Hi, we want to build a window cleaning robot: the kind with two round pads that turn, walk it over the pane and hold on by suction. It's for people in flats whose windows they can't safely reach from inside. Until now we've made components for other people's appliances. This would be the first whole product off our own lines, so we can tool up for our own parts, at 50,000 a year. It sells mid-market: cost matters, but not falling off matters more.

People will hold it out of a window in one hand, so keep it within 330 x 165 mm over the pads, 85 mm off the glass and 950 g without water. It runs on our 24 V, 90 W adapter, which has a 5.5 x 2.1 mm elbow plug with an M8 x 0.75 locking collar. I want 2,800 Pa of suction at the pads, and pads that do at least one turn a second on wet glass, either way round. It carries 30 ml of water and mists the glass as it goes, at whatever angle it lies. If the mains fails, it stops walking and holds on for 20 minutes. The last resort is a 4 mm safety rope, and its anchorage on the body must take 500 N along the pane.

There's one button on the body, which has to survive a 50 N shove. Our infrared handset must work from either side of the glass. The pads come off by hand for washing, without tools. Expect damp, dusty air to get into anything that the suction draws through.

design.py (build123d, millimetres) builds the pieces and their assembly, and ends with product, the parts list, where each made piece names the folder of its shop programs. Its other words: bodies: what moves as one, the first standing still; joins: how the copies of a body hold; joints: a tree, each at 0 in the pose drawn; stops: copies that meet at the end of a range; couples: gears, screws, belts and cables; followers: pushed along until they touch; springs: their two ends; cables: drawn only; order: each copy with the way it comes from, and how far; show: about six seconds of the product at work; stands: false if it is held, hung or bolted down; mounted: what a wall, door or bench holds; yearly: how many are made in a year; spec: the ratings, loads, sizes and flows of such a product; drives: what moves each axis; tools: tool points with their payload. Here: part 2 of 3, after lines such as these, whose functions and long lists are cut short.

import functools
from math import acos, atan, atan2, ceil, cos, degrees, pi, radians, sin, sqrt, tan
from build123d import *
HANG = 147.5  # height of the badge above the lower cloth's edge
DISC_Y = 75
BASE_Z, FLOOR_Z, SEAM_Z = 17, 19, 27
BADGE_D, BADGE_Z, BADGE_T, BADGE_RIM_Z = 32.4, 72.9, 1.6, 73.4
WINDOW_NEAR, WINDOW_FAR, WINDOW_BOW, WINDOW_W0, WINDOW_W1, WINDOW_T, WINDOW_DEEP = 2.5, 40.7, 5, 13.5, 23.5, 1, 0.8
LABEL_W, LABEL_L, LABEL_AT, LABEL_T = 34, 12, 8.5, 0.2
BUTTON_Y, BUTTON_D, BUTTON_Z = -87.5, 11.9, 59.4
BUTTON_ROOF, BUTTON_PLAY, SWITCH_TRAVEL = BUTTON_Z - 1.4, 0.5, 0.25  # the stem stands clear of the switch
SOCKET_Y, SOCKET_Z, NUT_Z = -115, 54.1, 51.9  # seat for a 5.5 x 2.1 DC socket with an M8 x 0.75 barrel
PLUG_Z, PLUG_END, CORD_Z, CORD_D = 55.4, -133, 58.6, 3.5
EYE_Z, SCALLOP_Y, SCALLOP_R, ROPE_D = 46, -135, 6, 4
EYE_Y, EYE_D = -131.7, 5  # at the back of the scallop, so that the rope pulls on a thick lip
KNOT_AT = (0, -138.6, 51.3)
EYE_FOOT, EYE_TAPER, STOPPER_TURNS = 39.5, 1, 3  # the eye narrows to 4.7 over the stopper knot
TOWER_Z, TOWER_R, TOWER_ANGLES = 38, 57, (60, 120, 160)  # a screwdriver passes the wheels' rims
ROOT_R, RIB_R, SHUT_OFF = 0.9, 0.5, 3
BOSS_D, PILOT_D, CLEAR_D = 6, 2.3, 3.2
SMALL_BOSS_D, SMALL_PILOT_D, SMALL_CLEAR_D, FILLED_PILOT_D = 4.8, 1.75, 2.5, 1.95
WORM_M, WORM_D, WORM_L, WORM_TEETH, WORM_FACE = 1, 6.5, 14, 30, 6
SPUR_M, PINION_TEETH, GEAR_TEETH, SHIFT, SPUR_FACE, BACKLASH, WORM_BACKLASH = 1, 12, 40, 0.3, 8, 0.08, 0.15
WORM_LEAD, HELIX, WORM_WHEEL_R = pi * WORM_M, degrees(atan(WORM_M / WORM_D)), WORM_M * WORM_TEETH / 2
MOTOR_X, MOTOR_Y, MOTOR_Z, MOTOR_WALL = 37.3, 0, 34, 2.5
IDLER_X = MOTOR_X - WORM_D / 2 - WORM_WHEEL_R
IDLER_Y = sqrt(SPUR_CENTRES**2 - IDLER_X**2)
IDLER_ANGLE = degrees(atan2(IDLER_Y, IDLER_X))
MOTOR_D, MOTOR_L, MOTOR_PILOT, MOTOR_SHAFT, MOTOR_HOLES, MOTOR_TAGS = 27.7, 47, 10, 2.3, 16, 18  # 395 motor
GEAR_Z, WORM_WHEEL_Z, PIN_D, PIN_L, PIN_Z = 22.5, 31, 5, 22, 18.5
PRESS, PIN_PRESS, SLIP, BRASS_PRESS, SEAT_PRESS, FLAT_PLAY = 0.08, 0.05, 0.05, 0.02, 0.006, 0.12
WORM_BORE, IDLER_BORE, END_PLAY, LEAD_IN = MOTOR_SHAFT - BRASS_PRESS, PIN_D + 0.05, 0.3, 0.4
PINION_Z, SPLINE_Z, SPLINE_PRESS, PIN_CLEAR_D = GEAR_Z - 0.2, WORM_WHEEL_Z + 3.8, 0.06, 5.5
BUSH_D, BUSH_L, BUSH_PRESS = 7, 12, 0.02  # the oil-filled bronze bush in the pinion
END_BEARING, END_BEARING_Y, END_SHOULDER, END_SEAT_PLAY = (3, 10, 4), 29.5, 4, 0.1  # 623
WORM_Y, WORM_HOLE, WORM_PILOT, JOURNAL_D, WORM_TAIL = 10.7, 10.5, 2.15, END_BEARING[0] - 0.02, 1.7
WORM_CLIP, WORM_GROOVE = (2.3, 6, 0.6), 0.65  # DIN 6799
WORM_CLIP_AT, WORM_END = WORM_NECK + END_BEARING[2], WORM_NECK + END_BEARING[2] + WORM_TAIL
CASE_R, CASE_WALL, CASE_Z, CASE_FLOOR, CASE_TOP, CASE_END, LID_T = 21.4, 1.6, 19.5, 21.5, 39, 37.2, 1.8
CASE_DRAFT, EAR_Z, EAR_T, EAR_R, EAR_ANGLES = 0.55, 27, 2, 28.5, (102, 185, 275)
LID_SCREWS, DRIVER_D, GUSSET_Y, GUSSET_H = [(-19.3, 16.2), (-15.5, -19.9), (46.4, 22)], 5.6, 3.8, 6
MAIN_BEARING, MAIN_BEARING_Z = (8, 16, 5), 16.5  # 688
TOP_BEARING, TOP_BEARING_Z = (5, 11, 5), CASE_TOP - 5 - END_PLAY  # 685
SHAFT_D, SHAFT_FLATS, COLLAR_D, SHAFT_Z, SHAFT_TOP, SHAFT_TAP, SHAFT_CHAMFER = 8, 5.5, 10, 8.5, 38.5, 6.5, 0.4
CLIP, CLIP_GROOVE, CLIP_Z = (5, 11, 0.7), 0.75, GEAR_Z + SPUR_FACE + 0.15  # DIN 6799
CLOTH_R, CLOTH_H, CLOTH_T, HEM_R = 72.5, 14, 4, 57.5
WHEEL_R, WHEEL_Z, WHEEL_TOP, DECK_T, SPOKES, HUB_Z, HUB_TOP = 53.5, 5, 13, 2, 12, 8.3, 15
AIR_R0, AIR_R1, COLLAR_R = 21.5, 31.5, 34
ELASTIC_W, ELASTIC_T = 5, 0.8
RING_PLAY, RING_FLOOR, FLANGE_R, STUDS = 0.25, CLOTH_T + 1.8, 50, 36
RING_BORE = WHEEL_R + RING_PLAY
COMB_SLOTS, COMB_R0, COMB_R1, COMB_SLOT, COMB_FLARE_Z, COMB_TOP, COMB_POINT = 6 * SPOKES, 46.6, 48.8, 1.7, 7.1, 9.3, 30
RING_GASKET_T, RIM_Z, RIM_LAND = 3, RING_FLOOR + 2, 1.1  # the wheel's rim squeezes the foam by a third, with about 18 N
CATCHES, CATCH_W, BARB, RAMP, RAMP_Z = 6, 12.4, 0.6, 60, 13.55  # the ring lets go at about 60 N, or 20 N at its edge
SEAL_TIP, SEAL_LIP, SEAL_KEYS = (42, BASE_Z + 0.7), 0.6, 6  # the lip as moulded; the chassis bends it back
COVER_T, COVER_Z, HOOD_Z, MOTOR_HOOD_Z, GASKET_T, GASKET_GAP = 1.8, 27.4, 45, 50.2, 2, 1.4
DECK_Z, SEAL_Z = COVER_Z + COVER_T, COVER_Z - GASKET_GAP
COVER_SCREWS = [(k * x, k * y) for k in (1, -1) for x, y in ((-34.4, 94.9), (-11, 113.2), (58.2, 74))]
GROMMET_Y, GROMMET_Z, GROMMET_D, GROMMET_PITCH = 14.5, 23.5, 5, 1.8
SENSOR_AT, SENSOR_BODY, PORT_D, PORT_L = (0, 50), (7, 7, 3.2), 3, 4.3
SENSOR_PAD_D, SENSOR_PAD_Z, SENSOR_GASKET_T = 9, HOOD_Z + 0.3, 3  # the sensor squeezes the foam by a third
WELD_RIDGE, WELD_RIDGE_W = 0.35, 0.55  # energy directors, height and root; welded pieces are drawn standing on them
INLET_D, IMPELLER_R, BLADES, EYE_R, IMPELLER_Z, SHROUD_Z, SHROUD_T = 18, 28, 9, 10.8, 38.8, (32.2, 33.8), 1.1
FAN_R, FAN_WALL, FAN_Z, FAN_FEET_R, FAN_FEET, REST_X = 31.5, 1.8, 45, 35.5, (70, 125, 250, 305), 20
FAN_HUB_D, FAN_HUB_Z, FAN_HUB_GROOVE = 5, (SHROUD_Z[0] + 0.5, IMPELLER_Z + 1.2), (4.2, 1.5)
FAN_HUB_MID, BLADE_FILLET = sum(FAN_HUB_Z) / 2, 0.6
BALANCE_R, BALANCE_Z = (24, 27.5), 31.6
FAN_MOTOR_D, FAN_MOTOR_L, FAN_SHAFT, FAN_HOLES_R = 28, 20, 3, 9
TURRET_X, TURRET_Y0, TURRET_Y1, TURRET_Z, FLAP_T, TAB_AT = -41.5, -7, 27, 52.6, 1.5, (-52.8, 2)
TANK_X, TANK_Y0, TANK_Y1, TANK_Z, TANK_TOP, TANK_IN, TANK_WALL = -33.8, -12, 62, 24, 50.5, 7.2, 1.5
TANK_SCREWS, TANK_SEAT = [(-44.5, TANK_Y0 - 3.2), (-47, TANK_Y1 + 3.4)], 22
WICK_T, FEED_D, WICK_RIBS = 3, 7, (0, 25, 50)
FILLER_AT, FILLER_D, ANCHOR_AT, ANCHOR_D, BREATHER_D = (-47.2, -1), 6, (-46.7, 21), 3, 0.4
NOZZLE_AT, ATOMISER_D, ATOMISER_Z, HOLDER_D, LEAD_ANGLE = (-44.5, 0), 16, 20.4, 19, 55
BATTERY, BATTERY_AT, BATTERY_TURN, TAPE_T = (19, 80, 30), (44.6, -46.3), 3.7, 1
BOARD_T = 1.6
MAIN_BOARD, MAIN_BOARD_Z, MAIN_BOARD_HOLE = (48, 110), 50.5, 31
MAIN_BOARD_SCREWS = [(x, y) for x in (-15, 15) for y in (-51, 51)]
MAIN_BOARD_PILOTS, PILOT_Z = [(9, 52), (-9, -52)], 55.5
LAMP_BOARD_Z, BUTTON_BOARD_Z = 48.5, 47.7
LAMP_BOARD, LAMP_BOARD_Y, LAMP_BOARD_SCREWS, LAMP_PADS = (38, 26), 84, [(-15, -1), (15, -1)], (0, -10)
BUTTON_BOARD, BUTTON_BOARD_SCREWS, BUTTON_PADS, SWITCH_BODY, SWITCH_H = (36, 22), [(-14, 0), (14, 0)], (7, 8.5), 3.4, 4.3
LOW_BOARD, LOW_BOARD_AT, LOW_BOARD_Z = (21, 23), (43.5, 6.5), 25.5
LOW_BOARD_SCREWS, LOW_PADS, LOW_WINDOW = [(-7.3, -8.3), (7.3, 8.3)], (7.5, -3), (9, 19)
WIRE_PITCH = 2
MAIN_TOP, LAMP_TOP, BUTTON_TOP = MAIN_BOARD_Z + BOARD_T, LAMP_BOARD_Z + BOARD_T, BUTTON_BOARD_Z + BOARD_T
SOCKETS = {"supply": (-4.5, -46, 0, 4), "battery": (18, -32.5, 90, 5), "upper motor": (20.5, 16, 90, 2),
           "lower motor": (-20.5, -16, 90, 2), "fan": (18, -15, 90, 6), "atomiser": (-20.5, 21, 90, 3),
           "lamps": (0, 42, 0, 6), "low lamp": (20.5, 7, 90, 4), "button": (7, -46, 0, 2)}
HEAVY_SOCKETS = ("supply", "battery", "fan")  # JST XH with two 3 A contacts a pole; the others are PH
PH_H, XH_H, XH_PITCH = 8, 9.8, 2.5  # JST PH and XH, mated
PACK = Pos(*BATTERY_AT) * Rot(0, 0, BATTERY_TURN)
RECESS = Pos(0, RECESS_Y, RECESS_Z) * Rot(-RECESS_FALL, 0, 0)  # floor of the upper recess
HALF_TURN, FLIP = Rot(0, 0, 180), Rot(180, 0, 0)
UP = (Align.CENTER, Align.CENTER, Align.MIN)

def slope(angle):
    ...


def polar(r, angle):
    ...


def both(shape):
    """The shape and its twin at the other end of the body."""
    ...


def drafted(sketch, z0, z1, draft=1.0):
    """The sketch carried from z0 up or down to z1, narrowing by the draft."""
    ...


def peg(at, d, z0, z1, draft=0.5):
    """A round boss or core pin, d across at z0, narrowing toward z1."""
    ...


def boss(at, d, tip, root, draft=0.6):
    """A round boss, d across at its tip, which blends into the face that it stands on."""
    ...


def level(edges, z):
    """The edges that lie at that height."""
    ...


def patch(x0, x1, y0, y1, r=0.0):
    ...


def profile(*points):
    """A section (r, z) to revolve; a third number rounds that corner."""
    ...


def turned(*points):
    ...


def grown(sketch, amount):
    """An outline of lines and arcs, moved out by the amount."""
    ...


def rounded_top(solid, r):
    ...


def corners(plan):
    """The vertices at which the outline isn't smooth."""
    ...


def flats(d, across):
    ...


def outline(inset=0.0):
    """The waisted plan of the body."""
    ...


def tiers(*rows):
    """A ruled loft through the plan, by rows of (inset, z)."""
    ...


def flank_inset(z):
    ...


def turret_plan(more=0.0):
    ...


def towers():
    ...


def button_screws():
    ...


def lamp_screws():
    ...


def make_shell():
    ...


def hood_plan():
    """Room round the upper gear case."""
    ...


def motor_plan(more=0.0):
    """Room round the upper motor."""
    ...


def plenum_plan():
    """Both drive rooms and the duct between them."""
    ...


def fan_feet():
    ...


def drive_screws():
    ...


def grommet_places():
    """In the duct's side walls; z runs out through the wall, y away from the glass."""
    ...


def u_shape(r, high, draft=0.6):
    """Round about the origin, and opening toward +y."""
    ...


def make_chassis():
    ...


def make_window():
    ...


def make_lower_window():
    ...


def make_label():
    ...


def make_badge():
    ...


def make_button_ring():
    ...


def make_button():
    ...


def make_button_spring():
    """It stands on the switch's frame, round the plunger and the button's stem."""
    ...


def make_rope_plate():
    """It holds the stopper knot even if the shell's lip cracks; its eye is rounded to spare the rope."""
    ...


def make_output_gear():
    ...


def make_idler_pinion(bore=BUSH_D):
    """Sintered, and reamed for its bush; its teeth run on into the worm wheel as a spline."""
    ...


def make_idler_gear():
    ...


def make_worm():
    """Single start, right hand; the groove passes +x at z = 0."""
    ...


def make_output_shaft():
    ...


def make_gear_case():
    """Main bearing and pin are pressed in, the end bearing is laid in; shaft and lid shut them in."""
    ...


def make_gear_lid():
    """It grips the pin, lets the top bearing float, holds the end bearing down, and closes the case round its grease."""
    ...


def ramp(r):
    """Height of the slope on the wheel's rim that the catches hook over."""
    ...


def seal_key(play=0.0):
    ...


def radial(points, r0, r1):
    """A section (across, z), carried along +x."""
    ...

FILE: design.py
def make_wheel():
    deck, land, crest = WHEEL_TOP - DECK_T, FLANGE_R + 0.8, WHEEL_R - BARB - 0.2
    with BuildPart() as wheel:
        # outer ring: the rim with its land, lead-in and ramp, and the seal's collar
        revolve(profile((AIR_R1 + 0.5, deck), (land - 0.1, deck), (land, RIM_Z), (land + RIM_LAND, RIM_Z), (WHEEL_R - 0.05, RIM_Z + 2.4),
                        (WHEEL_R, WHEEL_TOP), (WHEEL_R - 0.02, RAMP_Z), (crest, ramp(crest)), (crest - 0.8, ramp(crest)), (crest - 0.9, WHEEL_TOP),
                        (COLLAR_R, WHEEL_TOP), (COLLAR_R - 0.05, BASE_Z - 1), (AIR_R1 + 0.6, BASE_Z - 1), (AIR_R1 + 0.5, WHEEL_TOP)))
        revolve(profile((0, HUB_Z), (5, HUB_Z), (5.1, WHEEL_Z), (6.7, WHEEL_Z), (6.8, deck), (AIR_R0 - 0.5, deck),
                        (AIR_R0 - 0.5, WHEEL_TOP), (6.6, WHEEL_TOP), (6.5, HUB_TOP), (0, HUB_TOP)))
        # spokes, stepped over the cleaning ring's comb and pointed where they enter it
        spoke = drafted(patch(6.2, land + 1, -0.75, 0.75), WHEEL_TOP, WHEEL_Z, 0.8)
        spoke -= peg((WHEEL_R, 0), 2 * (WHEEL_R - COMB_R1 + 0.4), WHEEL_Z, COMB_TOP + 0.5, 2)
        spoke -= [radial([(k * 0.05, WHEEL_Z), (k, WHEEL_Z), (k, WHEEL_Z + 0.95 / slope(COMB_POINT))], COMB_R0 - 1, COMB_R1) for k in (1, -1)]
        with PolarLocations(0, SPOKES):
            add(spoke)
        key = seal_key()
        with PolarLocations(0, SEAL_KEYS):
            add(key)
        extrude(Pos(0, 0, HUB_Z) * flats(SHAFT_D + FLAT_PLAY, SHAFT_FLATS + FLAT_PLAY), amount=HUB_TOP - HUB_Z, mode=Mode.SUBTRACT)
    return wheel.part


def catch_places():
    return PolarLocations(0, CATCHES, start_angle=540 / SPOKES)


def sector(section):
    """A short arc of the section about +x, as wide as a catch; the sides of catch and window lean as one."""
    sides = drafted(patch(40, 60, -CATCH_W / 2, CATCH_W / 2), CLOTH_T - 1, BASE_Z, SHUT_OFF)
    return Solid.revolve(Rot(0, 0, -10) * section.face(), 20, Axis.Z) & sides


def catch_core(more=0.0):
    """The room under a barb, down through its window in the flange."""
    tip, root, z0 = WHEEL_R - BARB, RING_BORE - 0.08 + more, CLOTH_T - 1
    return sector(profile((tip - 0.6, z0), (RING_BORE + 0.03 + more, z0), (root, ramp(root) + 0.05 + more),
                          (tip - more, ramp(tip - more) + 0.05 + more)))


def make_cleaning_ring():
    edge = (CLOTH_H - 2 * CLOTH_T) / 2
    r, wall, tip = CLOTH_R - CLOTH_T - edge, RING_BORE + 1.8, WHEEL_R - BARB
    with BuildSketch(Plane.XZ) as section:
        with BuildLine():
            Polyline((r, CLOTH_T + 2 * edge), (r + 0.3, RING_FLOOR), (wall, RING_FLOOR), (wall - 0.15, WHEEL_TOP), (RING_BORE + 0.1, WHEEL_TOP),
                     (RING_BORE, RING_FLOOR), (FLANGE_R, RING_FLOOR), (FLANGE_R - 0.05, COMB_TOP), (COMB_R1, COMB_TOP),
                     (COMB_R0 + 0.1, COMB_TOP - 0.15), (COMB_R0, CLOTH_T), (r, CLOTH_T))
            ThreePointArc((r, CLOTH_T), (r + edge, CLOTH_T + edge), (r, CLOTH_T + 2 * edge))
        make_face()
        for x, radius in ((r + 0.3, ROOT_R), (wall, ROOT_R), (RING_BORE, RIB_R), (FLANGE_R, RIB_R)):
            fillet(section.vertices().sort_by_distance((x, RING_FLOOR, 0))[0], radius)
    half = COMB_SLOT / 2
    side = [(half, CLOTH_T), (half + 0.04, COMB_FLARE_Z), (half + 0.04 + (COMB_TOP - COMB_FLARE_Z) * slope(COMB_POINT), COMB_TOP)]
    slot = radial(side + [(-y, z) for y, z in side[::-1]], COMB_R0 - 0.2, COMB_R1 + 1) & peg((0, 0), 2 * COMB_R1, CLOTH_T, COMB_TOP, -1)
    gap = drafted(patch(RING_BORE - 2, wall + 1, -CATCH_W / 2 - 1.6, CATCH_W / 2 + 1.6), RING_FLOOR, WHEEL_TOP + 1, -1)
    root, barb = RING_BORE - 0.08, ramp(tip) + 0.05
    hook = profile((RING_BORE - 0.3, RING_FLOOR - 1), (wall, RING_FLOOR - 1), (wall, RING_FLOOR), (RING_BORE + 1.1, RING_FLOOR, RIB_R),
                   (RING_BORE + 0.85, barb + 1.4), (RING_BORE - 0.2, barb + 1.4),
                   (tip + 0.02, barb + 0.3), (tip, barb), (root, ramp(root) + 0.05), (RING_BORE - 0.3, RAMP_Z - 1))
    catch, core = sector(hook), catch_core()
    rib = drafted(patch(wall - 0.6, r + 1, -0.55, 0.55), RING_FLOOR, CLOTH_H - CLOTH_T - 0.6, 1)
    with BuildPart() as ring:
        revolve(section.sketch)
        with PolarLocations(0, SPOKES):
            add(rib)
        with PolarLocations(0, COMB_SLOTS):
            add(slot, mode=Mode.SUBTRACT)
        with catch_places():
            add(gap, mode=Mode.SUBTRACT)
            add(catch)
            add(core, mode=Mode.SUBTRACT)
        with PolarLocations(r - 3, STUDS):  # they bite into the knit and take the cloth round
            add(peg((0, 0), 1.8, CLOTH_T, CLOTH_T - 0.8, 25))
    return ring.part


def make_ring_gasket():
    """It seals the ring to the wheel's rim, and covers the windows under the barbs."""
    return sleeve(2 * FLANGE_R + 0.4, 2 * RING_BORE, RING_GASKET_T)


def make_cloth():
    """A microfibre bonnet, as the elastic on its hem draws it in over the ring."""
    r, mid = CLOTH_R - CLOTH_H / 2, CLOTH_H / 2
    with BuildPart() as cloth:
        with BuildSketch(Plane.XZ):
            with BuildLine():
                Polyline((r, 0), (0, 0), (0, CLOTH_T), (r, CLOTH_T))
                ThreePointArc((r, CLOTH_T), (CLOTH_R - CLOTH_T, mid), (r, CLOTH_H - CLOTH_T))
                Line((r, CLOTH_H - CLOTH_T), (HEM_R + CLOTH_T, CLOTH_H - CLOTH_T))
                RadiusArc((HEM_R + CLOTH_T, CLOTH_H - CLOTH_T), (HEM_R, CLOTH_H), CLOTH_T)
                Line((HEM_R, CLOTH_H), (r, CLOTH_H))
                ThreePointArc((r, CLOTH_H), (CLOTH_R, mid), (r, 0))
            make_face()
        revolve()
    return cloth.part


def make_cloth_elastic():
    """A loop of 240, sewn to the hem; it lies stretched by half, and by four fifths as it passes the ring's bead."""
    return sleeve(2 * HEM_R, 2 * (HEM_R + ELASTIC_W), ELASTIC_T)


def make_wheel_seal():
    """A greased V-ring, stretched on the collar and keyed to the wheel: the air outside presses its lip on the chassis."""
    r, (tip_r, tip_z), key = COLLAR_R - 0.7, SEAL_TIP, seal_key(0.15)
    with BuildPart() as seal:
        revolve(profile((r, WHEEL_TOP), (r + 3.1, WHEEL_TOP), (r + 3.2, WHEEL_TOP + 1.5), (tip_r, tip_z - SEAL_LIP), (tip_r, tip_z),
                        (tip_r - SEAL_LIP, tip_z), (r + 2.3, WHEEL_TOP + 2.3), (r, WHEEL_TOP + 2.3)))
        with PolarLocations(0, SEAL_KEYS):
            add(key, mode=Mode.SUBTRACT)
    return seal.part


# ---------------------------------------------------------------- plenum and fan

def make_plenum_gasket():
    with BuildPart() as gasket:
        with BuildSketch():
            add(grown(plenum_plan(), 2.7))
            add(grown(plenum_plan(), -0.8), mode=Mode.SUBTRACT)
        extrude(amount=GASKET_T)
    return gasket.part


def make_sensor_gasket():
    """It is stuck round the pressure sensor's port, and seals on the hood's pad wherever the board lands."""
    return sleeve(PORT_D, SENSOR_PAD_D, SENSOR_GASKET_T)


def hood(more, z0, lower, r):
    """The hood over the upper drive, higher over its motor; more moves its sides from its inside to its outside, and lower its roof from its outside to its inside."""
    low = rounded_top(drafted(grown(hood_plan(), more) if more else hood_plan(), z0, HOOD_Z - lower), r)
    high = rounded_top(drafted(motor_plan(more + 0.2), z0, MOTOR_HOOD_Z - lower), r + 0.5)
    whole = low + high
    return whole.fillet(ROOT_R, level(new_edges(low, high, combined=whole), HOOD_Z)) if more else whole


def make_plenum_cover():
    with BuildPart() as cover:
        with BuildSketch(Plane.XY.offset(COVER_Z)) as plan:
            add(grown(plenum_plan(), 3))
            with Locations(*COVER_SCREWS):
                Circle(4)
            fillet(corners(plan), 2)
        extrude(amount=COVER_T)
        add(both(hood(COVER_T, COVER_Z, 0, 3)))
        fillet(level(cover.edges(Select.NEW), DECK_Z), ROOT_R)
        add(both(hood(0, COVER_Z, COVER_T, 1.2)), mode=Mode.SUBTRACT)
        add([boss(at, SMALL_BOSS_D, MAIN_BOARD_Z, HOOD_Z) for at in MAIN_BOARD_SCREWS])
        add([peg(at, SMALL_PILOT_D + 0.05, MAIN_BOARD_Z, HOOD_Z - 0.2) for at in MAIN_BOARD_SCREWS], mode=Mode.SUBTRACT)
        # pointed pilots, which catch the main board before the sensor's port meets its hole
        add([Pos(*at) * turned((0, HOOD_Z), (1.25, HOOD_Z), (1.1, PILOT_Z - 1.2), (0.5, PILOT_Z), (0, PILOT_Z)) for at in MAIN_BOARD_PILOTS])
        add(peg(SENSOR_AT, SENSOR_PAD_D, HOOD_Z, SENSOR_PAD_Z, 10))
        add([peg(SENSOR_AT, PORT_D + 1.1, SENSOR_PAD_Z, HOOD_Z - COVER_T), peg(SENSOR_AT, PORT_D + 1.7, SENSOR_PAD_Z, HOOD_Z - 0.1, 45)],
            mode=Mode.SUBTRACT)
        # blind bosses of the lamp board, which reach through the hood
        for at in lamp_screws():
            add([boss(at, SMALL_BOSS_D, LAMP_BOARD_Z, HOOD_Z), peg(at, SMALL_BOSS_D, HOOD_Z - COVER_T, LAMP_BOARD_Z - 6.6, 2)])
            add(peg(at, SMALL_PILOT_D + 0.05, LAMP_BOARD_Z, LAMP_BOARD_Z - 5.5), mode=Mode.SUBTRACT)
        # spigot that centres the fan on its inlet
        r = FAN_R - FAN_WALL - 0.15
        spigot = profile((r - 1.2, DECK_Z), (r, DECK_Z), (r - 0.02, DECK_Z + 0.7), (r - 0.3, DECK_Z + 1.2), (r - 1.15, DECK_Z + 1.2))
        add(both(Solid.revolve(Rot(0, 0, 55) * spigot.face(), 85, Axis.Z)))
        # the fan's inlet
        add(peg((0, 0), INLET_D + 2.4, DECK_Z, SHROUD_Z[0] - 0.6, 1))
        add(turned((0, COVER_Z), (INLET_D / 2 + 1.2, COVER_Z), (INLET_D / 2 + 0.05, COVER_Z + 1.4),
                   (INLET_D / 2, SHROUD_Z[0]), (0, SHROUD_Z[0])), mode=Mode.SUBTRACT)
        add([peg(at, CLEAR_D, COVER_Z, DECK_Z, 0) for at in COVER_SCREWS + fan_feet()], mode=Mode.SUBTRACT)
    return cover.part


def fan_drum():
    return peg((0, 0), 2 * FAN_R, DECK_Z, FAN_Z, SHUT_OFF)


def fan_motor_screws():
    return [polar(FAN_HOLES_R, a) for a in (90, 210, 330)]


def make_fan_housing():
    with BuildPart() as housing:
        add(rounded_top(fan_drum(), 2.5))
        for a in FAN_FEET:
            add(Rot(0, 0, a) * drafted(patch(FAN_R - 5, FAN_FEET_R + 3.3, -3.3, 3.3, 3.2), DECK_Z, DECK_Z + FAN_WALL, 1))
        add(rounded_top(peg((0, 0), 2 * (FAN_R - FAN_WALL), DECK_Z, FAN_Z - 2, SHUT_OFF), 0.8), mode=Mode.SUBTRACT)
        # outlets, their sides slanted the way the air leaves the blades
        for a, w in ((-19, 13), (34, 13), (97.5, 7.5), (161, 13), (214, 13), (277.5, 7.5)):
            with BuildSketch() as outlet:
                Polygon((FAN_R - 8, -w - 2), (FAN_R + 1, -w + 2), (FAN_R + 1, w + 2), (FAN_R - 8, w - 2), align=None)
            add(Rot(0, 0, a) * drafted(outlet.sketch, DECK_Z, IMPELLER_Z + 1.2, 3), mode=Mode.SUBTRACT)
        add([peg((x, 0), 3, MAIN_BOARD_Z, FAN_Z, -1) for x in (-REST_X, REST_X)])  # rests for the main board
        add([peg(at, CLEAR_D, DECK_Z, DECK_Z + FAN_WALL, 0) for at in fan_feet()], mode=Mode.SUBTRACT)
        add([peg(at, 2.7, FAN_Z, FAN_Z - 2, 0) for at in fan_motor_screws()] + [peg((0, 0), 8.15, FAN_Z, FAN_Z - 2, 0)], mode=Mode.SUBTRACT)
    return housing.part


def shroud_height(r):
    z0, z1 = SHROUD_Z
    return z0 + (z1 - z0) * (r - EYE_R) / (IMPELLER_R - EYE_R)


def shroud_face(lift=0.0):
    """Where blades and shroud are welded; a step at the eye centres them without play."""
    step, top = EYE_R + 1.6, SHROUD_Z[0] + 1.2
    return [(r, z + lift) for r, z in ((IMPELLER_R, SHROUD_Z[1]), (step, shroud_height(step)), (step, top), (EYE_R, top))]


def blade_ridge(arc):
    """The energy director along a blade's edge."""
    sections = []
    for t in (0.08 + 0.148 * k for k in range(7)):
        at, across = arc @ t, (arc % t).cross(Vector(0, 0, 1))
        rise = [(0.05, 0), (WELD_RIDGE_W / 2 + 0.07, WELD_RIDGE + 0.1)]
        points = [at + across * s + Vector(0, 0, shroud_height(at.length) + z) for s, z in rise + [(-s, z) for s, z in rise[::-1]]]
        sections.append(Wire.make_polygon(points))
    return Solid.make_loft(sections)


def fan_hub_outline():
    """Grooved and knurled, so that the moulding locks on it; the knurl is drawn smooth"""
    (z0, z1), r, (root, width) = FAN_HUB_Z, FAN_HUB_D / 2, FAN_HUB_GROOVE
    low, high = (z0 + z1 - width) / 2, (z0 + z1 + width) / 2
    return [(r, z0), (r, low), (root / 2, low), (root / 2, high), (r, high), (r, z1)]


def make_impeller_hub():
    (z0, z1), bore = FAN_HUB_Z, (FAN_SHAFT - BRASS_PRESS) / 2
    with BuildPart() as hub:
        revolve(profile((bore, z0), *fan_hub_outline(), (bore + 0.3, z1), (bore, z1 - 0.3)))
    return hub.part


def make_impeller():
    """Back plate and backward-curved blades, moulded round the hub; it turns anticlockwise, seen from the badge."""
    with BuildSketch() as plan:
        with BuildLine():
            arc = ThreePointArc(polar(EYE_R + 1, 0), polar(19.5, -38), polar(IMPELLER_R - 0.9, -66))
        trace(line_width=1.1)
    blade, ridge = drafted(plan.sketch, IMPELLER_Z, SHROUD_Z[0] - 0.5, 0.6), blade_ridge(arc.edge())
    with BuildPart() as impeller:
        revolve(profile(*fan_hub_outline(), (IMPELLER_R + 1, FAN_HUB_Z[1]), (IMPELLER_R + 1, IMPELLER_Z), (5, IMPELLER_Z, ROOT_R),
                        (4.2, IMPELLER_Z - 1.5), (4, FAN_HUB_Z[0])))
        with PolarLocations(0, BLADES):
            add(blade)
        fillet(level(impeller.edges(Select.LAST), IMPELLER_Z), BLADE_FILLET)
        add(peg((0, 0), 2 * IMPELLER_R, DECK_Z, FAN_Z, 0), mode=Mode.INTERSECT)  # the fillets run out at the rim
        revolve(profile((EYE_R, DECK_Z), (IMPELLER_R, DECK_Z), *shroud_face(WELD_RIDGE)), mode=Mode.SUBTRACT)
        with PolarLocations(0, BLADES):
            add(ridge)
    with BuildPart() as centred:  # its origin is the hub's middle, toward which it shrinks
        add(Pos(0, 0, -FAN_HUB_MID) * impeller.part)
    return centred.part


def make_impeller_shroud():
    """The land under its rim is there to be trimmed in balancing: 10 mm of it correct 0.8 g mm."""
    r0, r1 = BALANCE_R
    under = lambda r: (r, shroud_height(r) - SHROUD_T)
    with BuildPart() as shroud:
        revolve(profile((EYE_R - 0.1, DECK_Z + 0.8), (EYE_R + 1, DECK_Z + 0.8), under(EYE_R + 1.1), under(r0 - 0.3), (r0, BALANCE_Z),
                        (r1, BALANCE_Z), under(r1 + 0.1), under(IMPELLER_R), *shroud_face()))
    return shroud.part


# ---------------------------------------------------------------- sprayer

def tank_plan(inward=0.0):
    with BuildSketch() as plan:
        add(outline(TANK_IN + inward))
        add(patch(-75, TANK_X - inward, TANK_Y0 + inward, TANK_Y1 - inward), mode=Mode.INTERSECT)
        fillet(corners(plan), 3.5 - inward)
    return plan.sketch


def tank_body(inward=0.0):
    """The hidden body and the turret that shows through the shell."""
    top = TURRET_Z - inward
    flank = tiers((2.85 + inward, TANK_Z), (3.05 + inward, 44.5), (flank_inset(TURRET_Z) + 0.1 + inward, top))
    turret = drafted(turret_plan(0.3 - inward), TANK_Z, top, 0.6) & flank.fillet(2.2 - inward, flank.faces().sort_by(Axis.Z)[-1].edges())
    return rounded_top(drafted(tank_plan(inward), TANK_Z, TANK_TOP - inward, 1), 2.2 - inward) + turret


def tank_rim(inward, draft):
    """One flank of the energy director that runs round the tank's rim."""
    with BuildSketch() as plan:
        add(turret_plan(0.3 - inward))
        add(outline(2.85 + inward), mode=Mode.INTERSECT)
        add(tank_plan(inward))
    return drafted(plan.sketch, TANK_Z + WELD_RIDGE, TANK_Z, draft)


def make_tank():
    """The horn bears on the floor, 2 from the ridge; as that melts, the tank sinks on to its rim."""
    with BuildPart() as tank:
        add(tank_body())
        add(tank_body(TANK_WALL), mode=Mode.SUBTRACT)
        split(bisect_by=Plane.XY.offset(TANK_Z + WELD_RIDGE))
        add(tank_rim((TANK_WALL - WELD_RIDGE_W) / 2, 32) - tank_rim((TANK_WALL + WELD_RIDGE_W) / 2, -32))
        for y in WICK_RIBS:  # they hold the wick down
            add(drafted(patch(TANK_X - 6.5, TANK_X - 1.3, y - 0.5, y + 0.5), TANK_Z + WICK_T - 0.2, TANK_TOP - TANK_WALL + 0.2, -0.5))
        add([peg(FILLER_AT, FILLER_D, TURRET_Z, TURRET_Z - TANK_WALL, 0),
             peg(ANCHOR_AT, ANCHOR_D, TURRET_Z, TURRET_Z - TANK_WALL, 0)], mode=Mode.SUBTRACT)
    return tank.part


def make_tank_floor():
    with BuildPart() as floor:
        with BuildSketch(Plane.XY.offset(TANK_SEAT)):
            add(Pos(0, 0, -TANK_Z) * tank_body().faces().sort_by(Axis.Z)[0])
            with Locations(NOZZLE_AT):
                Circle(HOLDER_D / 2 + 1.2)
            with Locations(*TANK_SCREWS):
                RectangleRounded(12, 7.2, 1)
        extrude(amount=TANK_Z - TANK_SEAT, dir=(0, 0, 1))
        # tongue that locates the tank for welding
        add(drafted(tank_plan(TANK_WALL + 0.15), TANK_Z, TANK_Z + 1.2, 2) - drafted(tank_plan(TANK_WALL + 1.45), TANK_Z, TANK_Z + 1.2, 0))
        add([peg(at, SMALL_BOSS_D, TANK_Z, TANK_SEAT + 5.5, 0.6) for at in TANK_SCREWS])
        add([peg(at, SMALL_PILOT_D + 0.05, TANK_SEAT, TANK_SEAT + 5.5) for at in TANK_SCREWS], mode=Mode.SUBTRACT)
        # seat of the atomiser's holder, with a gap for its leads
        add(peg(NOZZLE_AT, HOLDER_D + 2.4, TANK_SEAT, FLOOR_Z + 0.5, 1))
        add([peg(NOZZLE_AT, HOLDER_D, TANK_SEAT, FLOOR_Z, 0), peg(NOZZLE_AT, FEED_D, TANK_SEAT, TANK_Z, -3)], mode=Mode.SUBTRACT)
        add(Pos(*NOZZLE_AT) * Rot(0, 0, LEAD_ANGLE) * drafted(patch(5, 14, -1.6, 1.6), TANK_SEAT, FLOOR_Z, 0), mode=Mode.SUBTRACT)
    return floor.part


def make_wick():
    """Felt on the tank's floor, which reaches the water however the body lies on the pane."""
    with BuildPart() as wick:
        extrude(tank_plan(TANK_WALL + 1.7), amount=WICK_T, dir=(0, 0, 1))
    return wick.part


def make_wick_plug():
    """It leads the water from the wick on to the atomiser's mesh."""
    with BuildPart() as plug:
        Cylinder(FEED_D / 2, WICK_T, align=UP)
    return plug.part


def make_atomiser_holder():
    """The tank squeezes its bead, and with it both lips on the disc, by a fifth."""
    r, groove, top, bead = HOLDER_D / 2, ATOMISER_D / 2, TANK_SEAT - 0.2, TANK_SEAT + 0.55
    with BuildPart() as holder:
        revolve(profile((6.5, FLOOR_Z), (r, FLOOR_Z), (r, top), (groove + 0.1, top), (groove - 0.3, bead), (6.8, bead), (6.5, top),
                        (6.5, ATOMISER_Z + 0.7),
                        (groove, ATOMISER_Z + 0.7), (groove, ATOMISER_Z), (6.5, ATOMISER_Z)))
        add(drafted(patch(5, 14, -1.3, 1.3), FLOOR_Z, ATOMISER_Z, 0), mode=Mode.SUBTRACT)  # way for the leads
    return holder.part


def make_filler_cap(pierced=True):
    """The stopper lies by the tab, the anchor at the far end. A pinhole in the stopper lets air into the tank, and is too fine to let water out."""
    r, roof, mouth = ANCHOR_D / 2, TURRET_Z - TANK_WALL, FILLER_D / 2
    with BuildPart() as cap:
        with BuildSketch(Plane.XY.offset(TURRET_Z)) as plan:
            add(turret_plan(-0.3))
            add(outline(5.3), mode=Mode.INTERSECT)
            with Locations(TAB_AT):
                Ellipse(3, 4.5)  # tab for the fingernail
            fillet(corners(plan), 1)
        extrude(amount=FLAP_T)
        fillet(cap.faces().sort_by(Axis.Z)[-1].edges(), 0.6)
        add(Pos(*FILLER_AT) * turned((0, TURRET_Z), (mouth + 0.45, TURRET_Z), (mouth + 0.4, roof - 0.6), (mouth - 0.3, roof - 2), (0, roof - 2)))
        # the anchor's barb keeps the flap on the tank while it is open
        add(Pos(*ANCHOR_AT) * turned((0, TURRET_Z), (r + 0.2, TURRET_Z), (r + 0.2, roof), (r + 0.7, roof),
                                     (r + 0.7, roof - 0.4), (r - 0.6, roof - 2.4), (0, roof - 2.4)))
        add(peg(FILLER_AT, FILLER_D - 2.6, roof - 2, TURRET_Z, 2), mode=Mode.SUBTRACT)
        if pierced:
            add(peg(FILLER_AT, BREATHER_D, TURRET_Z, TURRET_Z + FLAP_T, 0), mode=Mode.SUBTRACT)
    return cap.part


# ---------------------------------------------------------------- boards

def bare_board(size, screws, hole=0.0):
    with BuildPart() as board:
        with BuildSketch():
            RectangleRounded(*size, 2)
            with Locations(*screws):
                Circle(SMALL_CLEAR_D / 2, mode=Mode.SUBTRACT)
            if hole:
                Circle(hole / 2, mode=Mode.SUBTRACT)
        extrude(amount=BOARD_T)
    return board.part


def make_main_board():
    return bare_board(MAIN_BOARD, MAIN_BOARD_SCREWS + MAIN_BOARD_PILOTS, MAIN_BOARD_HOLE)


def make_lamp_board():
    return bare_board(LAMP_BOARD, LAMP_BOARD_SCREWS)


def make_button_board():
    return bare_board(BUTTON_BOARD, BUTTON_BOARD_SCREWS)


def make_lower_board():
    return bare_board(LOW_BOARD, LOW_BOARD_SCREWS)


def make_battery_tape():
    with BuildPart() as tape:
        with BuildSketch():
            RectangleRounded(BATTERY[0] - 4, BATTERY[1] - 6, 2)
        extrude(amount=TAPE_T)
    return tape.part


# ---------------------------------------------------------------- bought parts

def pan_screw(d, length, head_d, head_h, point):
    tip = d / 10 if point > d / 2 else d / 2 - point
    with BuildPart() as screw:
        revolve(profile((0, -length), (tip, -length), (d / 2, point - length), (d / 2, 0),
                        (head_d / 2, 0), (head_d / 2, head_h, head_h * 0.55), (0, head_h)))
        with Locations((0, 0, head_h * 0.45)):
            for turn in (0, 90):
                Box(head_d * 0.5, d * 0.22, head_h, rotation=(0, 0, turn), align=UP, mode=Mode.SUBTRACT)
    return screw.part


def make_case_screw():
    return pan_screw(2.9, 9.5, 5.5, 2.4, 2.3)


def make_small_screw():
    return pan_screw(2.2, 6.5, 4.2, 1.8, 1.75)


def make_motor_screw():
    return pan_screw(2.5, 5, 5, 2.1, 0.3)


def make_wheel_screw():
    return pan_screw(3, 6, 5.6, 2.4, 0.35)


def sleeve(bore, outside, length, edge=0.0):
    with BuildPart() as ring:
        with BuildSketch():
            Circle(outside / 2)
            Circle(bore / 2, mode=Mode.SUBTRACT)
        extrude(amount=length)
        if edge:
            chamfer(ring.edges().filter_by(GeomType.CIRCLE), edge)
    return ring.part


def make_wheel_washer():
    return sleeve(3.2, 9, 0.8)


def e_clip(groove, outside, thickness):
    with BuildPart() as clip:
        add(sleeve(groove, outside, thickness))
        Box(outside, 0.85 * groove, thickness, align=(Align.MIN, Align.CENTER, Align.MIN), mode=Mode.SUBTRACT)
    return clip.part


def make_gear_clip():
    return e_clip(*CLIP)


def make_worm_clip():
    return e_clip(*WORM_CLIP)


def make_main_bearing_inner():
    return sleeve(MAIN_BEARING[0], 10.6, MAIN_BEARING[2], 0.2)


def make_main_bearing_outer():
    return sleeve(10.8, *MAIN_BEARING[1:], 0.2)


def make_top_bearing_inner():
    return sleeve(TOP_BEARING[0], 6.9, TOP_BEARING[2], 0.15)


def make_top_bearing_outer():
    return sleeve(7.1, *TOP_BEARING[1:], 0.15)


def make_end_bearing_inner():
    return sleeve(END_BEARING[0], 5.2, END_BEARING[2], 0.15)


def make_end_bearing_outer():
    """With its two shields, which lie back from its faces."""
    _, outside, width = END_BEARING
    with BuildPart() as ring:
        add(sleeve(8, outside, width, 0.15))
        add(Pos(0, 0, 0.3) * sleeve(5.4, 8.5, width - 0.6))
    return ring.part


def make_idler_bush():
    """Pressed in flush with the pinion's free end, on a mandrel that sizes its bore last."""
    with BuildPart() as bush:
        Cylinder((BUSH_D + BUSH_PRESS) / 2, BUSH_L, align=UP)
        Cylinder(IDLER_BORE / 2, BUSH_L, align=UP, mode=Mode.SUBTRACT)
        chamfer(bush.edges().filter_by(GeomType.CIRCLE), 0.3)
    return bush.part


def make_idler_pin():
    with BuildPart() as pin:
        Cylinder(PIN_D / 2, PIN_L, align=UP)
        chamfer(pin.edges().filter_by(GeomType.CIRCLE), 0.5)
    return pin.part


def make_disc_motor():
    """Front face on z = 0, the shaft toward +z."""
    r, pilot, bore = MOTOR_D / 2, MOTOR_PILOT / 2, MOTOR_SHAFT / 2 + 0.05
    with BuildPart() as motor:
        revolve(profile((bore, 2.3), (pilot, 2.3, 0.5), (pilot, 0), (r, 0, 1.2), (r, -MOTOR_L, 0.5),
                        (pilot, -MOTOR_L), (pilot, -MOTOR_L - 2.5, 0.8), (bore, -MOTOR_L - 2.5)))
        add([peg((0, k * MOTOR_HOLES / 2), 2.5, 0, -4, 0) for k in (1, -1)], mode=Mode.SUBTRACT)
        with Locations(*((k * MOTOR_TAGS / 2, 0, -MOTOR_L - 4) for k in (1, -1))):
            Box(0.5, 2.8, 4, align=UP)
    return motor.part


def make_disc_motor_shaft():
    with BuildPart() as shaft:
        add(peg((0, 0), MOTOR_SHAFT, -MOTOR_L - 2.5, 20, 0))
        chamfer(shaft.edges().sort_by(Axis.Z)[-1], 0.3)
    return shaft.part


def make_fan_stator():
    """Mounting face on z = 0; the lead pads lie on a tab of its driver board."""
    r, bore = FAN_MOTOR_D / 2, FAN_SHAFT / 2 + 0.05
    _, y, _, ways = SOCKETS["fan"]
    with BuildPart() as stator:
        revolve(profile((bore, -1.8), (4, -1.8), (4, 0), (r, 0), (r, 4), (4, 4), (4, 6), (r - 3, 6),
                        (r - 3, FAN_MOTOR_L - 3), (bore, FAN_MOTOR_L - 3)))
        add(drafted(patch(4, r + 1, y - ways * XH_PITCH / 2, -4, 1), 1, 2.6, 0))
        add([peg(at, 2.5, 0, 3.8, 0) for at in fan_motor_screws()], mode=Mode.SUBTRACT)
    return stator.part


def make_fan_rotor():
    r, end = FAN_MOTOR_D / 2, FAN_HUB_Z[0] - FAN_Z
    with BuildPart() as rotor:
        revolve(profile((0, end), (FAN_SHAFT / 2 - 0.3, end), (FAN_SHAFT / 2, end + 0.3), (FAN_SHAFT / 2, FAN_MOTOR_L - 2),
                        (r - 2.6, FAN_MOTOR_L - 2), (r - 2.6, 4.8), (r, 4.8), (r, FAN_MOTOR_L, 1.5), (0, FAN_MOTOR_L)))
        with PolarLocations(7.5, 5):
            Cylinder(2, 2 * FAN_MOTOR_L + 2, mode=Mode.SUBTRACT)
    return rotor.part


def make_atomiser():
    with BuildPart() as disc:
        revolve(profile((0, 0.55), (3.9, 0.55), (3.9, 0), (ATOMISER_D / 2, 0), (ATOMISER_D / 2, 0.7), (0, 0.7)))
    return disc.part


def make_battery():
    with BuildPart() as pack:
        Box(*BATTERY, align=UP)
        fillet(pack.edges().filter_by(Axis.Y), 2.5)
    return pack.part


def make_power_socket():
    """5.5 x 2.1 mm barrel socket, its flange on z = 0; the nose takes the plug's locking thread."""
    with BuildPart() as socket:
        with BuildSketch():
            RegularPolygon(5, 6, major_radius=False, rotation=30)
        extrude(amount=1.2)
        add([peg((0, 0), 8, 1.2, 3.7, 0), drafted(flats(8, 7.3), 0, -8, 0), peg((0, 0), 6.8, -8, -11, 0)])
        add(peg((0, 0), 5.6, 3.7, -6, 0), mode=Mode.SUBTRACT)
        add(peg((0, 0), 2, -6, 2.5, 0))
        with Locations((-1.5, 0, -14.5), (1.5, 0, -14.5)):
            Box(0.5, 2, 3.5, align=UP)
    return socket.part


def make_socket_nut():
    with BuildPart() as nut:
        with BuildSketch():
            RegularPolygon(6.5, 6, major_radius=False)
            Circle(4, mode=Mode.SUBTRACT)
        extrude(amount=4)
    return nut.part

def make_power_plug():
    """Moulded elbow with a ribbed sleeve; the underside of its head is z = 0. Its collar, which turns, is one with the head"""
    length, axis_z = SOCKET_Y - PLUG_END, CORD_Z - PLUG_Z
    ribs = [(3 - 0.03 * k - dip, 10 + 1.1 * k + step) for k in range(7) for dip, step in ((0, 0), (0, 0.65), (0.35, 0.65), (0.35, 1.1))]
    along = Pos(0, 0, axis_z) * Rot(90, 0, 0)
    with BuildPart() as plug:
        revolve(profile((0, 0), (4.8, 0), (4.8, 2 * axis_z + 0.2, 2.5), (0, 2 * axis_z + 0.2)))
        add(along * Solid.make_loft([Wire([Edge.make_ellipse(half, 3.1, Plane.XY.offset(at))]) for half, at in ((4.6, 0), (3.3, 10))]))
        add(along * turned((0, 10), *ribs[:-2], (2.8, length), (0, length)))
        add(peg((0, 0), 8, 0, 2.5, 0), mode=Mode.SUBTRACT)
        add(peg((0, 0), 5.5, 2.5, -6.7, 0))
        add(peg((0, 0), 2.1, -6.7, 1.5, 0), mode=Mode.SUBTRACT)
    return plug.part


def make_rope_knot():
    """The tied end of the safety rope: a stopper knot inside the shell, a hitch above the eye, and the tail."""
    r, (x, y, z), turn = ROPE_D / 2, KNOT_AT, ROPE_D - 0.8
    with BuildPart() as rope:
        with BuildLine() as lead:
            FilletPolyline((0, EYE_Y, TOWER_Z - (STOPPER_TURNS + 1) * turn), (0, EYE_Y, z), (0, y - 5, z), radius=3)
        with BuildSketch(Plane(lead.line @ 0, z_dir=lead.line % 0)):
            Circle(r)
        sweep()
        for k in range(STOPPER_TURNS):
            add(Pos(0, EYE_Y, TOWER_Z - r + 0.1 - k * turn) * Rot(0, 0, 40) * Solid.make_torus(3.1, r - 0.1))
        for dy, tilt in ((1.2, 8), (-1.7, -14)):
            add(Pos(x, y + dy, z) * Rot(90, tilt, 0) * Rot(0, 0, 40) * Solid.make_torus(2.9, r - 0.1))
        with BuildLine() as tail:
            Spline((x + 2, y - 3, z - 0.5), (x + 11, y - 6, z - 1.5), (x + 21, y - 5, z - 2))
        with BuildSketch(Plane(tail.line @ 0, z_dir=tail.line % 0)):
            Circle(r - 0.3)
        sweep()
    return rope.part


def make_grommet():
    """It drops into the wall's notch with both wires in it, and the gasket closes on its flat top. Its slit is left out"""
    r, high = GROMMET_D / 2, SEAL_Z - GROMMET_Z
    with BuildPart() as grommet:
        add(drafted(u_shape(r + 0.2, high, 3), -0.05, COVER_T + 0.05, 0))
        add([drafted(u_shape(r + 1, high, 3), z, z + 0.8, 0) for z in (-0.85, COVER_T + 0.05)])
        with GridLocations(GROMMET_PITCH, 0, 2, 1):
            Cylinder(0.5, 4 * COVER_T, mode=Mode.SUBTRACT)
    return grommet.part


def make_pressure_sensor():
    face = SENSOR_BODY[2]
    with BuildPart() as sensor:
        Box(*SENSOR_BODY, align=UP)
        add(peg((0, 0), PORT_D, face, face + PORT_L, 0))
        add(peg((0, 0), 1, 2, face + PORT_L, 0), mode=Mode.SUBTRACT)
    return sensor.part


def make_switch():
    with BuildPart() as switch:
        Box(6, 6, SWITCH_BODY, align=UP)
        add(peg((0, 0), 3.6, SWITCH_BODY, 2 - SWITCH_TRAVEL, 0), mode=Mode.SUBTRACT)
    return switch.part


def make_switch_plunger():
    with BuildPart() as plunger:
        add(peg((0, 0), 3.5, 2, SWITCH_H, 0))
    return plunger.part


def connector(ways, pitch, deep, high):
    """A JST header and the keyed plug that pulls out of it, as one piece"""
    length = (ways + 0.95) * pitch
    with BuildPart() as pair:
        Box(length, deep, high - 2, align=UP)
        Box(length - 1, deep - 1.2, high, align=UP)
        with Locations((0, deep / 2 - 0.2, 2)):
            Box(length - 3, 0.8, high, align=UP, mode=Mode.SUBTRACT)  # keyway
    return pair.part


def make_heavy_connector(name):
    return connector(SOCKETS[name][3], XH_PITCH, 5.75, XH_H)


def make_connector(ways):
    return connector(ways, WIRE_PITCH, 4.5, PH_H)


# ---------------------------------------------------------------- assembly

PANE = Pos(0, 0, HANG) * Rot(90, 0, 0)  # the glass is the plane y = 0
DRIVES = [PANE * Pos(0, DISC_Y), PANE * HALF_TURN * Pos(0, DISC_Y)]  # upper, lower
DISCS = [drive * Rot(0, 0, IDLER_ANGLE) for drive in DRIVES]
MOTORS = [drive * Pos(MOTOR_X, MOTOR_Y, MOTOR_Z) * Rot(-90, 0, 0) for drive in DRIVES]
MOTOR_SCREWS = [Pos(0, y, MOTOR_WALL + 0.03 + y * slope(CASE_DRAFT)) for y in (MOTOR_HOLES / 2, -MOTOR_HOLES / 2)]
IDLER_TURN = IDLER_ANGLE + 180 / PINION_TEETH
IDLERS = [drive * Pos(IDLER_X, IDLER_Y, GEAR_Z) * Rot(0, 0, IDLER_TURN) for drive in DRIVES]
MESH = (radians(IDLER_TURN) * WORM_WHEEL_R + WORM_FACE / 2 * slope(HELIX)) % WORM_LEAD - WORM_LEAD / 2  # the wheel's gap, from its own axis
WORM_PLACE = Pos(0, 0, WORM_Y - MOTOR_Y) * Rot(0, 0, -360 * (IDLER_Y - WORM_Y + MESH) / WORM_LEAD)


def on(at, z):
    return PANE * Pos(*at, z)


def socket(name):
    x, y, turn, _ = SOCKETS[name]
    return on((x, y), MAIN_TOP) * Rot(0, 0, turn)


if __name__ == "__main__":
    case_screw, small_screw, motor_screw = make_case_screw(), make_small_screw(), make_motor_screw()
    each = lambda places, piece, shift=Location(): [place * shift * piece for place in places]
    lift = lambda z: Pos(0, 0, z)
    assembly = Compound(children=[
        PANE * make_chassis(),  # Chassis-1
        PANE * make_shell(),  # Shell-1
        PANE * RECESS * lift(-WINDOW_DEEP) * make_window(),  # Window-1
        PANE * lift(BADGE_Z) * make_badge(),  # Badge-1
        PANE * HALF_TURN * RECESS * Pos(0, LABEL_AT) * make_label(),  # Label-1
        on((0, BUTTON_Y), 0) * make_button_ring(),  # Button ring-1
        on((0, BUTTON_Y), 0) * make_button(),  # Button-1
        on((0, BUTTON_Y), BUTTON_TOP + SWITCH_BODY) * make_button_spring(),  # Button spring-1
        on((0, BUTTON_Y), BUTTON_BOARD_Z) * make_button_board(),  # Button board-1
        on((0, BUTTON_Y), BUTTON_TOP) * make_switch(),  # Switch-1
        on((0, BUTTON_Y), BUTTON_TOP) * make_switch_plunger(),  # Switch plunger-1
        on((0, LAMP_BOARD_Y), LAMP_BOARD_Z) * make_lamp_board(),  # Lamp board-1
        on((0, SOCKET_Y), SOCKET_Z) * make_power_socket(),  # Power socket-1
        on((0, SOCKET_Y), NUT_Z - 4) * make_socket_nut(),  # Socket nut-1
        on((0, SOCKET_Y), PLUG_Z) * make_power_plug(),  # Power plug-1
        PANE * make_rope_plate(),  # Rope plate-1
        PANE * make_rope_knot(),  # Rope knot-1
        *each(DRIVES, make_gear_case()),  # Gear case
        *each(DRIVES, make_gear_lid()),  # Gear lid
        *each(DRIVES, make_main_bearing_outer(), lift(MAIN_BEARING_Z)),  # Main bearing outer
        *each(DRIVES, make_main_bearing_inner(), lift(MAIN_BEARING_Z)),  # Main bearing inner
        *each(DRIVES, make_top_bearing_outer(), lift(TOP_BEARING_Z)),  # Top bearing outer
        *each(DRIVES, make_top_bearing_inner(), lift(TOP_BEARING_Z)),  # Top bearing inner
        *each(DRIVES, make_idler_pin(), Pos(IDLER_X, IDLER_Y, PIN_Z)),  # Idler pin
        *each(IDLERS, make_idler_pinion()),  # Idler pinion
        *each(IDLERS, make_idler_bush(), lift(PINION_Z - GEAR_Z)),  # Idler bush
        *each(IDLERS, make_idler_gear()),  # Idler gear
        *each(MOTORS, make_disc_motor()),  # Disc motor
        *each(MOTORS, make_disc_motor_shaft()),  # Disc motor shaft
        *each(MOTORS, make_worm(), WORM_PLACE),  # Worm
        *each(MOTORS, make_end_bearing_outer(), lift(END_BEARING_Y - MOTOR_Y)),  # End bearing outer
        *each(MOTORS, make_end_bearing_inner(), lift(END_BEARING_Y - MOTOR_Y)),  # End bearing inner
        *each(MOTORS, make_worm_clip(), lift(WORM_Y + WORM_CLIP_AT - MOTOR_Y) * Rot(0, 0, 90)),  # Worm clip
        *each(DISCS, make_output_shaft()),  # Output shaft
        *each(DISCS, make_output_gear(), lift(GEAR_Z)),  # Output gear
        *each(DISCS, make_gear_clip(), lift(CLIP_Z)),  # Gear clip
        *each(DISCS, make_wheel()),  # Wheel
        *each(DISCS, make_wheel_seal()),  # Wheel seal
        *each(DISCS, make_wheel_washer(), lift(HUB_Z) * FLIP),  # Wheel washer
        *each(DISCS, make_wheel_screw(), lift(HUB_Z - 0.8) * FLIP),  # Wheel screw
        *each(DISCS, make_cleaning_ring()),  # Cleaning ring
        *each(DISCS, make_ring_gasket(), lift(RING_FLOOR)),  # Ring gasket
        *each(DISCS, make_cloth()),  # Cloth
        *each(DISCS, make_cloth_elastic(), lift(CLOTH_H)),  # Cloth elastic
        PANE * make_plenum_cover(),  # Plenum cover-1
        PANE * lift(COVER_Z - GASKET_T) * make_plenum_gasket(),  # Plenum gasket-1
        *each([PANE * place for place in grommet_places()], make_grommet()),  # Grommet
        PANE * make_fan_housing(),  # Fan housing-1
        PANE * lift(FAN_Z) * make_fan_stator(),  # Fan stator-1
        PANE * lift(FAN_Z) * make_fan_rotor(),  # Fan rotor-1
        PANE * make_impeller_hub(),  # Impeller hub-1
        PANE * lift(FAN_HUB_MID) * make_impeller(),  # Impeller-1
        PANE * make_impeller_shroud(),  # Impeller shroud-1
        PANE * make_tank(),  # Tank-1
        PANE * make_tank_floor(),  # Tank floor-1
        PANE * lift(TANK_Z) * make_wick(),  # Wick-1
        on(NOZZLE_AT, ATOMISER_Z + 0.7) * make_wick_plug(),  # Wick plug-1
        PANE * make_filler_cap(),  # Filler cap-1
        on(NOZZLE_AT, 0) * Rot(0, 0, LEAD_ANGLE) * make_atomiser_holder(),  # Atomiser holder-1
        on(NOZZLE_AT, ATOMISER_Z) * make_atomiser(),  # Atomiser-1
        PANE * PACK * lift(FLOOR_Z) * make_battery_tape(),  # Battery tape-1
        PANE * PACK * lift(FLOOR_Z + TAPE_T) * make_battery(),  # Battery-1
        on(LOW_BOARD_AT, BASE_Z) * make_lower_window(),  # Lower window-1
        on(LOW_BOARD_AT, LOW_BOARD_Z) * make_lower_board(),  # Lower board-1
        PANE * lift(MAIN_BOARD_Z) * make_main_board(),  # Main board-1
        on(SENSOR_AT, MAIN_BOARD_Z) * FLIP * make_pressure_sensor(),  # Pressure sensor-1
        on(SENSOR_AT, MAIN_BOARD_Z - SENSOR_BODY[2] - SENSOR_GASKET_T) * make_sensor_gasket(),  # Sensor gasket-1
        socket("supply") * make_heavy_connector("supply"),  # Supply connector-1
        socket("battery") * make_heavy_connector("battery"),  # Battery connector-1
        socket("fan") * make_heavy_connector("fan"),  # Fan connector-1
        *each([socket(n) for n in ("upper motor", "lower motor", "button")], make_connector(2)),  # Two-way connector
        socket("atomiser") * make_connector(3),  # Three-way connector-1
        socket("low lamp") * make_connector(4),  # Four-way connector-1
        socket("lamps") * make_connector(6),  # Six-way connector-1
        *each([on(at, EAR_Z + EAR_T) for at in drive_screws()], case_screw),  # Drive screw
        *each([on(at, DECK_Z) for at in COVER_SCREWS], case_screw),  # Cover screw
        *each([on(at, DECK_Z + FAN_WALL) for at in fan_feet()], case_screw),  # Fan screw
        *each([on(at, TOWER_Z - 1.8) for at in towers()], case_screw, FLIP),  # Shell screw
        *each([drive * Pos(*at, CASE_TOP + LID_T) for drive in DRIVES for at in LID_SCREWS], small_screw),  # Lid screw
        *each([on(at, TANK_SEAT - 1.8) for at in TANK_SCREWS], small_screw, FLIP),  # Tank screw
        *each([on(at, MAIN_TOP) for at in MAIN_BOARD_SCREWS], small_screw),  # Board screw
        *each([on(LOW_BOARD_AT, LOW_BOARD_Z + BOARD_T) * Pos(*at) for at in LOW_BOARD_SCREWS], small_screw),  # Board screw
        *each([on(at, LAMP_TOP) for at in lamp_screws()], small_screw),  # Board screw
        *each([on(at, BUTTON_BOARD_Z) for at in button_screws()], small_screw, FLIP),  # Board screw
        *each([motor * seat for motor in MOTORS for seat in MOTOR_SCREWS], motor_screw),  # Motor screw
        *each([on(at, FAN_Z - 2) for at in fan_motor_screws()], motor_screw, FLIP),  # Motor screw
    ])


def spot(x, y, z):
    """A point of the body, in the room."""
    return [x, -z, y + HANG]


def way(x, y, z):
    return [x, -z, y]


def made(folder, material, finish, **more):
    return {"folder": folder, "material": material, "finish": finish, **more}


def bought(name, material, finish, grams, **more):
    return {"bought": name, "material": material, "finish": finish, "grams": grams, **more}


def thread(male, d, pitch, start, end):
    return {"male": male, "d": d, "pitch": pitch, "from": list(start), "to": list(end)}


def copies(piece, first, last):
    return [f"{piece}-{k}" for k in range(first, last + 1)]


def put(names, come_from=None, travel=20, **more):
    step = {"put": [names] if isinstance(names, str) else names, **more}
    return {**step, "from": way(*come_from), "travel": travel} if come_from else step


OUT, GLASS = (0, 0, 1), (0, 0, -1)


def drive_steps(n):
    k = 1 if n == 1 else -1
    return {"group": f"drive {n}", "steps": [
        put(f"Gear case-{n}"),
        put([f"Main bearing outer-{n}", f"Main bearing inner-{n}"], OUT, 32),
        put(f"Idler pin-{n}", OUT, 30),
        {"group": f"spindle {n}", "steps": [
            put(f"Output shaft-{n}"), put(f"Output gear-{n}", OUT, 20), put(f"Gear clip-{n}", (*polar(-k, IDLER_ANGLE), 0), 12),
            put([f"Top bearing outer-{n}", f"Top bearing inner-{n}"], OUT, 8)]},
        put(f"@spindle {n}", OUT, 40),
        {"group": f"idler {n}", "steps": [put(f"Idler pinion-{n}"), put(f"Idler bush-{n}", GLASS, 14), put(f"Idler gear-{n}", OUT, 8)]},
        put(f"@idler {n}", OUT, 26),
        put([f"End bearing outer-{n}", f"End bearing inner-{n}"], OUT, 15),
        # the worm is pressed on to a gauge, so that the armature floats in the middle of its end play
        {"group": f"motor {n}", "steps": [put([f"Disc motor-{n}", f"Disc motor shaft-{n}"]), put(f"Worm-{n}", (0, k, 0), 16)]},
        put(f"@motor {n}", (0, -k, 0), 38, lead=WORM_LEAD, at=spot(k * MOTOR_X, 0, MOTOR_Z)),
        put(f"Worm clip-{n}", OUT, 12),
        put(copies("Motor screw", 2 * n - 1, 2 * n), (0, k, 0), 45),
        # 2 g of PTFE-filled synthetic grease for plastic gears, NLGI 2, go on worm, teeth and pin before the lid closes
        put(f"Gear lid-{n}", OUT, 25),
        put(copies("Lid screw", 3 * n - 2, 3 * n), OUT, 12)]}


def disc_steps(n):
    return [{"group": f"wheel {n}", "steps": [put(f"Wheel-{n}"), put(f"Wheel seal-{n}", OUT, 8)]},
            put(f"@wheel {n}", GLASS, 15), put(f"Wheel washer-{n}", GLASS, 10), put(f"Wheel screw-{n}", GLASS, 15),
            {"group": f"bonnet {n}", "steps": [put(f"Cloth-{n}"), put(f"Cloth elastic-{n}", OUT, 5)]},
            {"group": f"pad {n}", "steps": [put(f"Cleaning ring-{n}"), put(f"Ring gasket-{n}", OUT, 12), put(f"@bonnet {n}", in_place="opened")]},
            put(f"@pad {n}", GLASS, 20)]


def drive_joins(n):
    pairs = [("Main bearing outer", "Gear case", "press"), ("Idler pin", "Gear case", "press"), ("Idler pin", "Gear lid", "press"),
             ("Main bearing inner", "Output shaft", "press"), ("Top bearing inner", "Output shaft", "press"),
             ("Gear clip", "Output shaft", "snap"), ("Worm", "Disc motor shaft", "press"), ("Worm clip", "Worm", "snap"),
             ("End bearing inner", "Worm", "glue"),  # retaining compound, so that the ring doesn't creep
             ("Idler bush", "Idler pinion", "press"), ("Idler gear", "Idler pinion", "press"), ("Cloth elastic", "Cloth", "sew"),
             ("Wheel seal", "Wheel", "press"), ("Cleaning ring", "Wheel", "snap"), ("Ring gasket", "Cleaning ring", "glue")]
    return [[f"{a}-{n}", f"{b}-{n}", how] for a, b, how in pairs]


def disc_copies(n):
    return [f"{piece}-{n}" for piece in ("Cloth", "Cloth elastic", "Cleaning ring", "Ring gasket", "Wheel", "Wheel seal", "Wheel washer",
                                         "Wheel screw", "Output shaft", "Output gear", "Gear clip", "Main bearing inner", "Top bearing inner")]


def rotor_copies(n):
    return [f"{piece}-{n}" for piece in ("Disc motor shaft", "Worm", "End bearing inner", "Worm clip")]


def gear_joints(end, k):
    return [{"name": f"{end} idler", "type": "hinge", "on": "body", "moves": f"{end} idler",
             "at": spot(k * IDLER_X, k * (DISC_Y + IDLER_Y), GEAR_Z + 4), "axis": way(*OUT)},
            {"name": f"{end} motor", "type": "hinge", "on": "body", "moves": f"{end} rotor",
             "at": spot(k * MOTOR_X, k * (DISC_Y + MOTOR_Y), MOTOR_Z), "axis": way(0, k, 0)}]


def gear_couples(end, n):
    return [{"follows": f"{end} idler", "drive": f"{end} disc", "ratio": -GEAR_TEETH / PINION_TEETH,
             "between": [f"Idler pinion-{n}", f"Output gear-{n}"]},
            {"follows": f"{end} motor", "drive": f"{end} idler", "ratio": -WORM_TEETH, "between": [f"Worm-{n}", f"Idler gear-{n}"]}]


def cable(d, finish, *points):
    """Points are (x, y, z, direction) on the body."""
    return {"d": d, "finish": finish, "through": [["body", spot(*p[:3]), way(*p[3])] for p in points]}


def leads(name, colours, d, *points, tags=None, looped=False):
    """Wires side by side along the points, and over a bow down into their plug on the main board."""
    x, y, turn, ways = SOCKETS[name]
    pitch, high = (XH_PITCH, XH_H) if name in HEAVY_SOCKETS else (WIRE_PITCH, PH_H)
    x, y = (at + off for at, off in zip((x, y), polar(pitch * (len(colours) - ways) / 2, turn)))  # empty ways come last
    top, bow = MAIN_TOP + high, 3.3 * d
    ox, oy = (1 if x > 0 else -1, 0) if turn else (0, 1 if y > 0 else -1)
    end = [(x + 2 * bow * ox, y + 2 * bow * oy, top, OUT), (x + bow * ox, y + bow * oy, top + bow, (-ox, -oy, 0)), (x, y, top, GLASS)]
    shifts = [pitch * (k - (len(colours) - 1) / 2) for k in range(len(colours))]
    across = lambda to: (to[1], -to[0]) if looped and not to[2] else (abs(oy), abs(ox))
    runs = [[(px + s * across(to)[0], py + s * across(to)[1], pz, to) for px, py, pz, to in [*points, *end]] for s in shifts]
    return [cable(d, f"{colour} plastic", *(tags[k:k + 1] if tags else []), *run) for k, (colour, run) in enumerate(zip(colours, runs))]
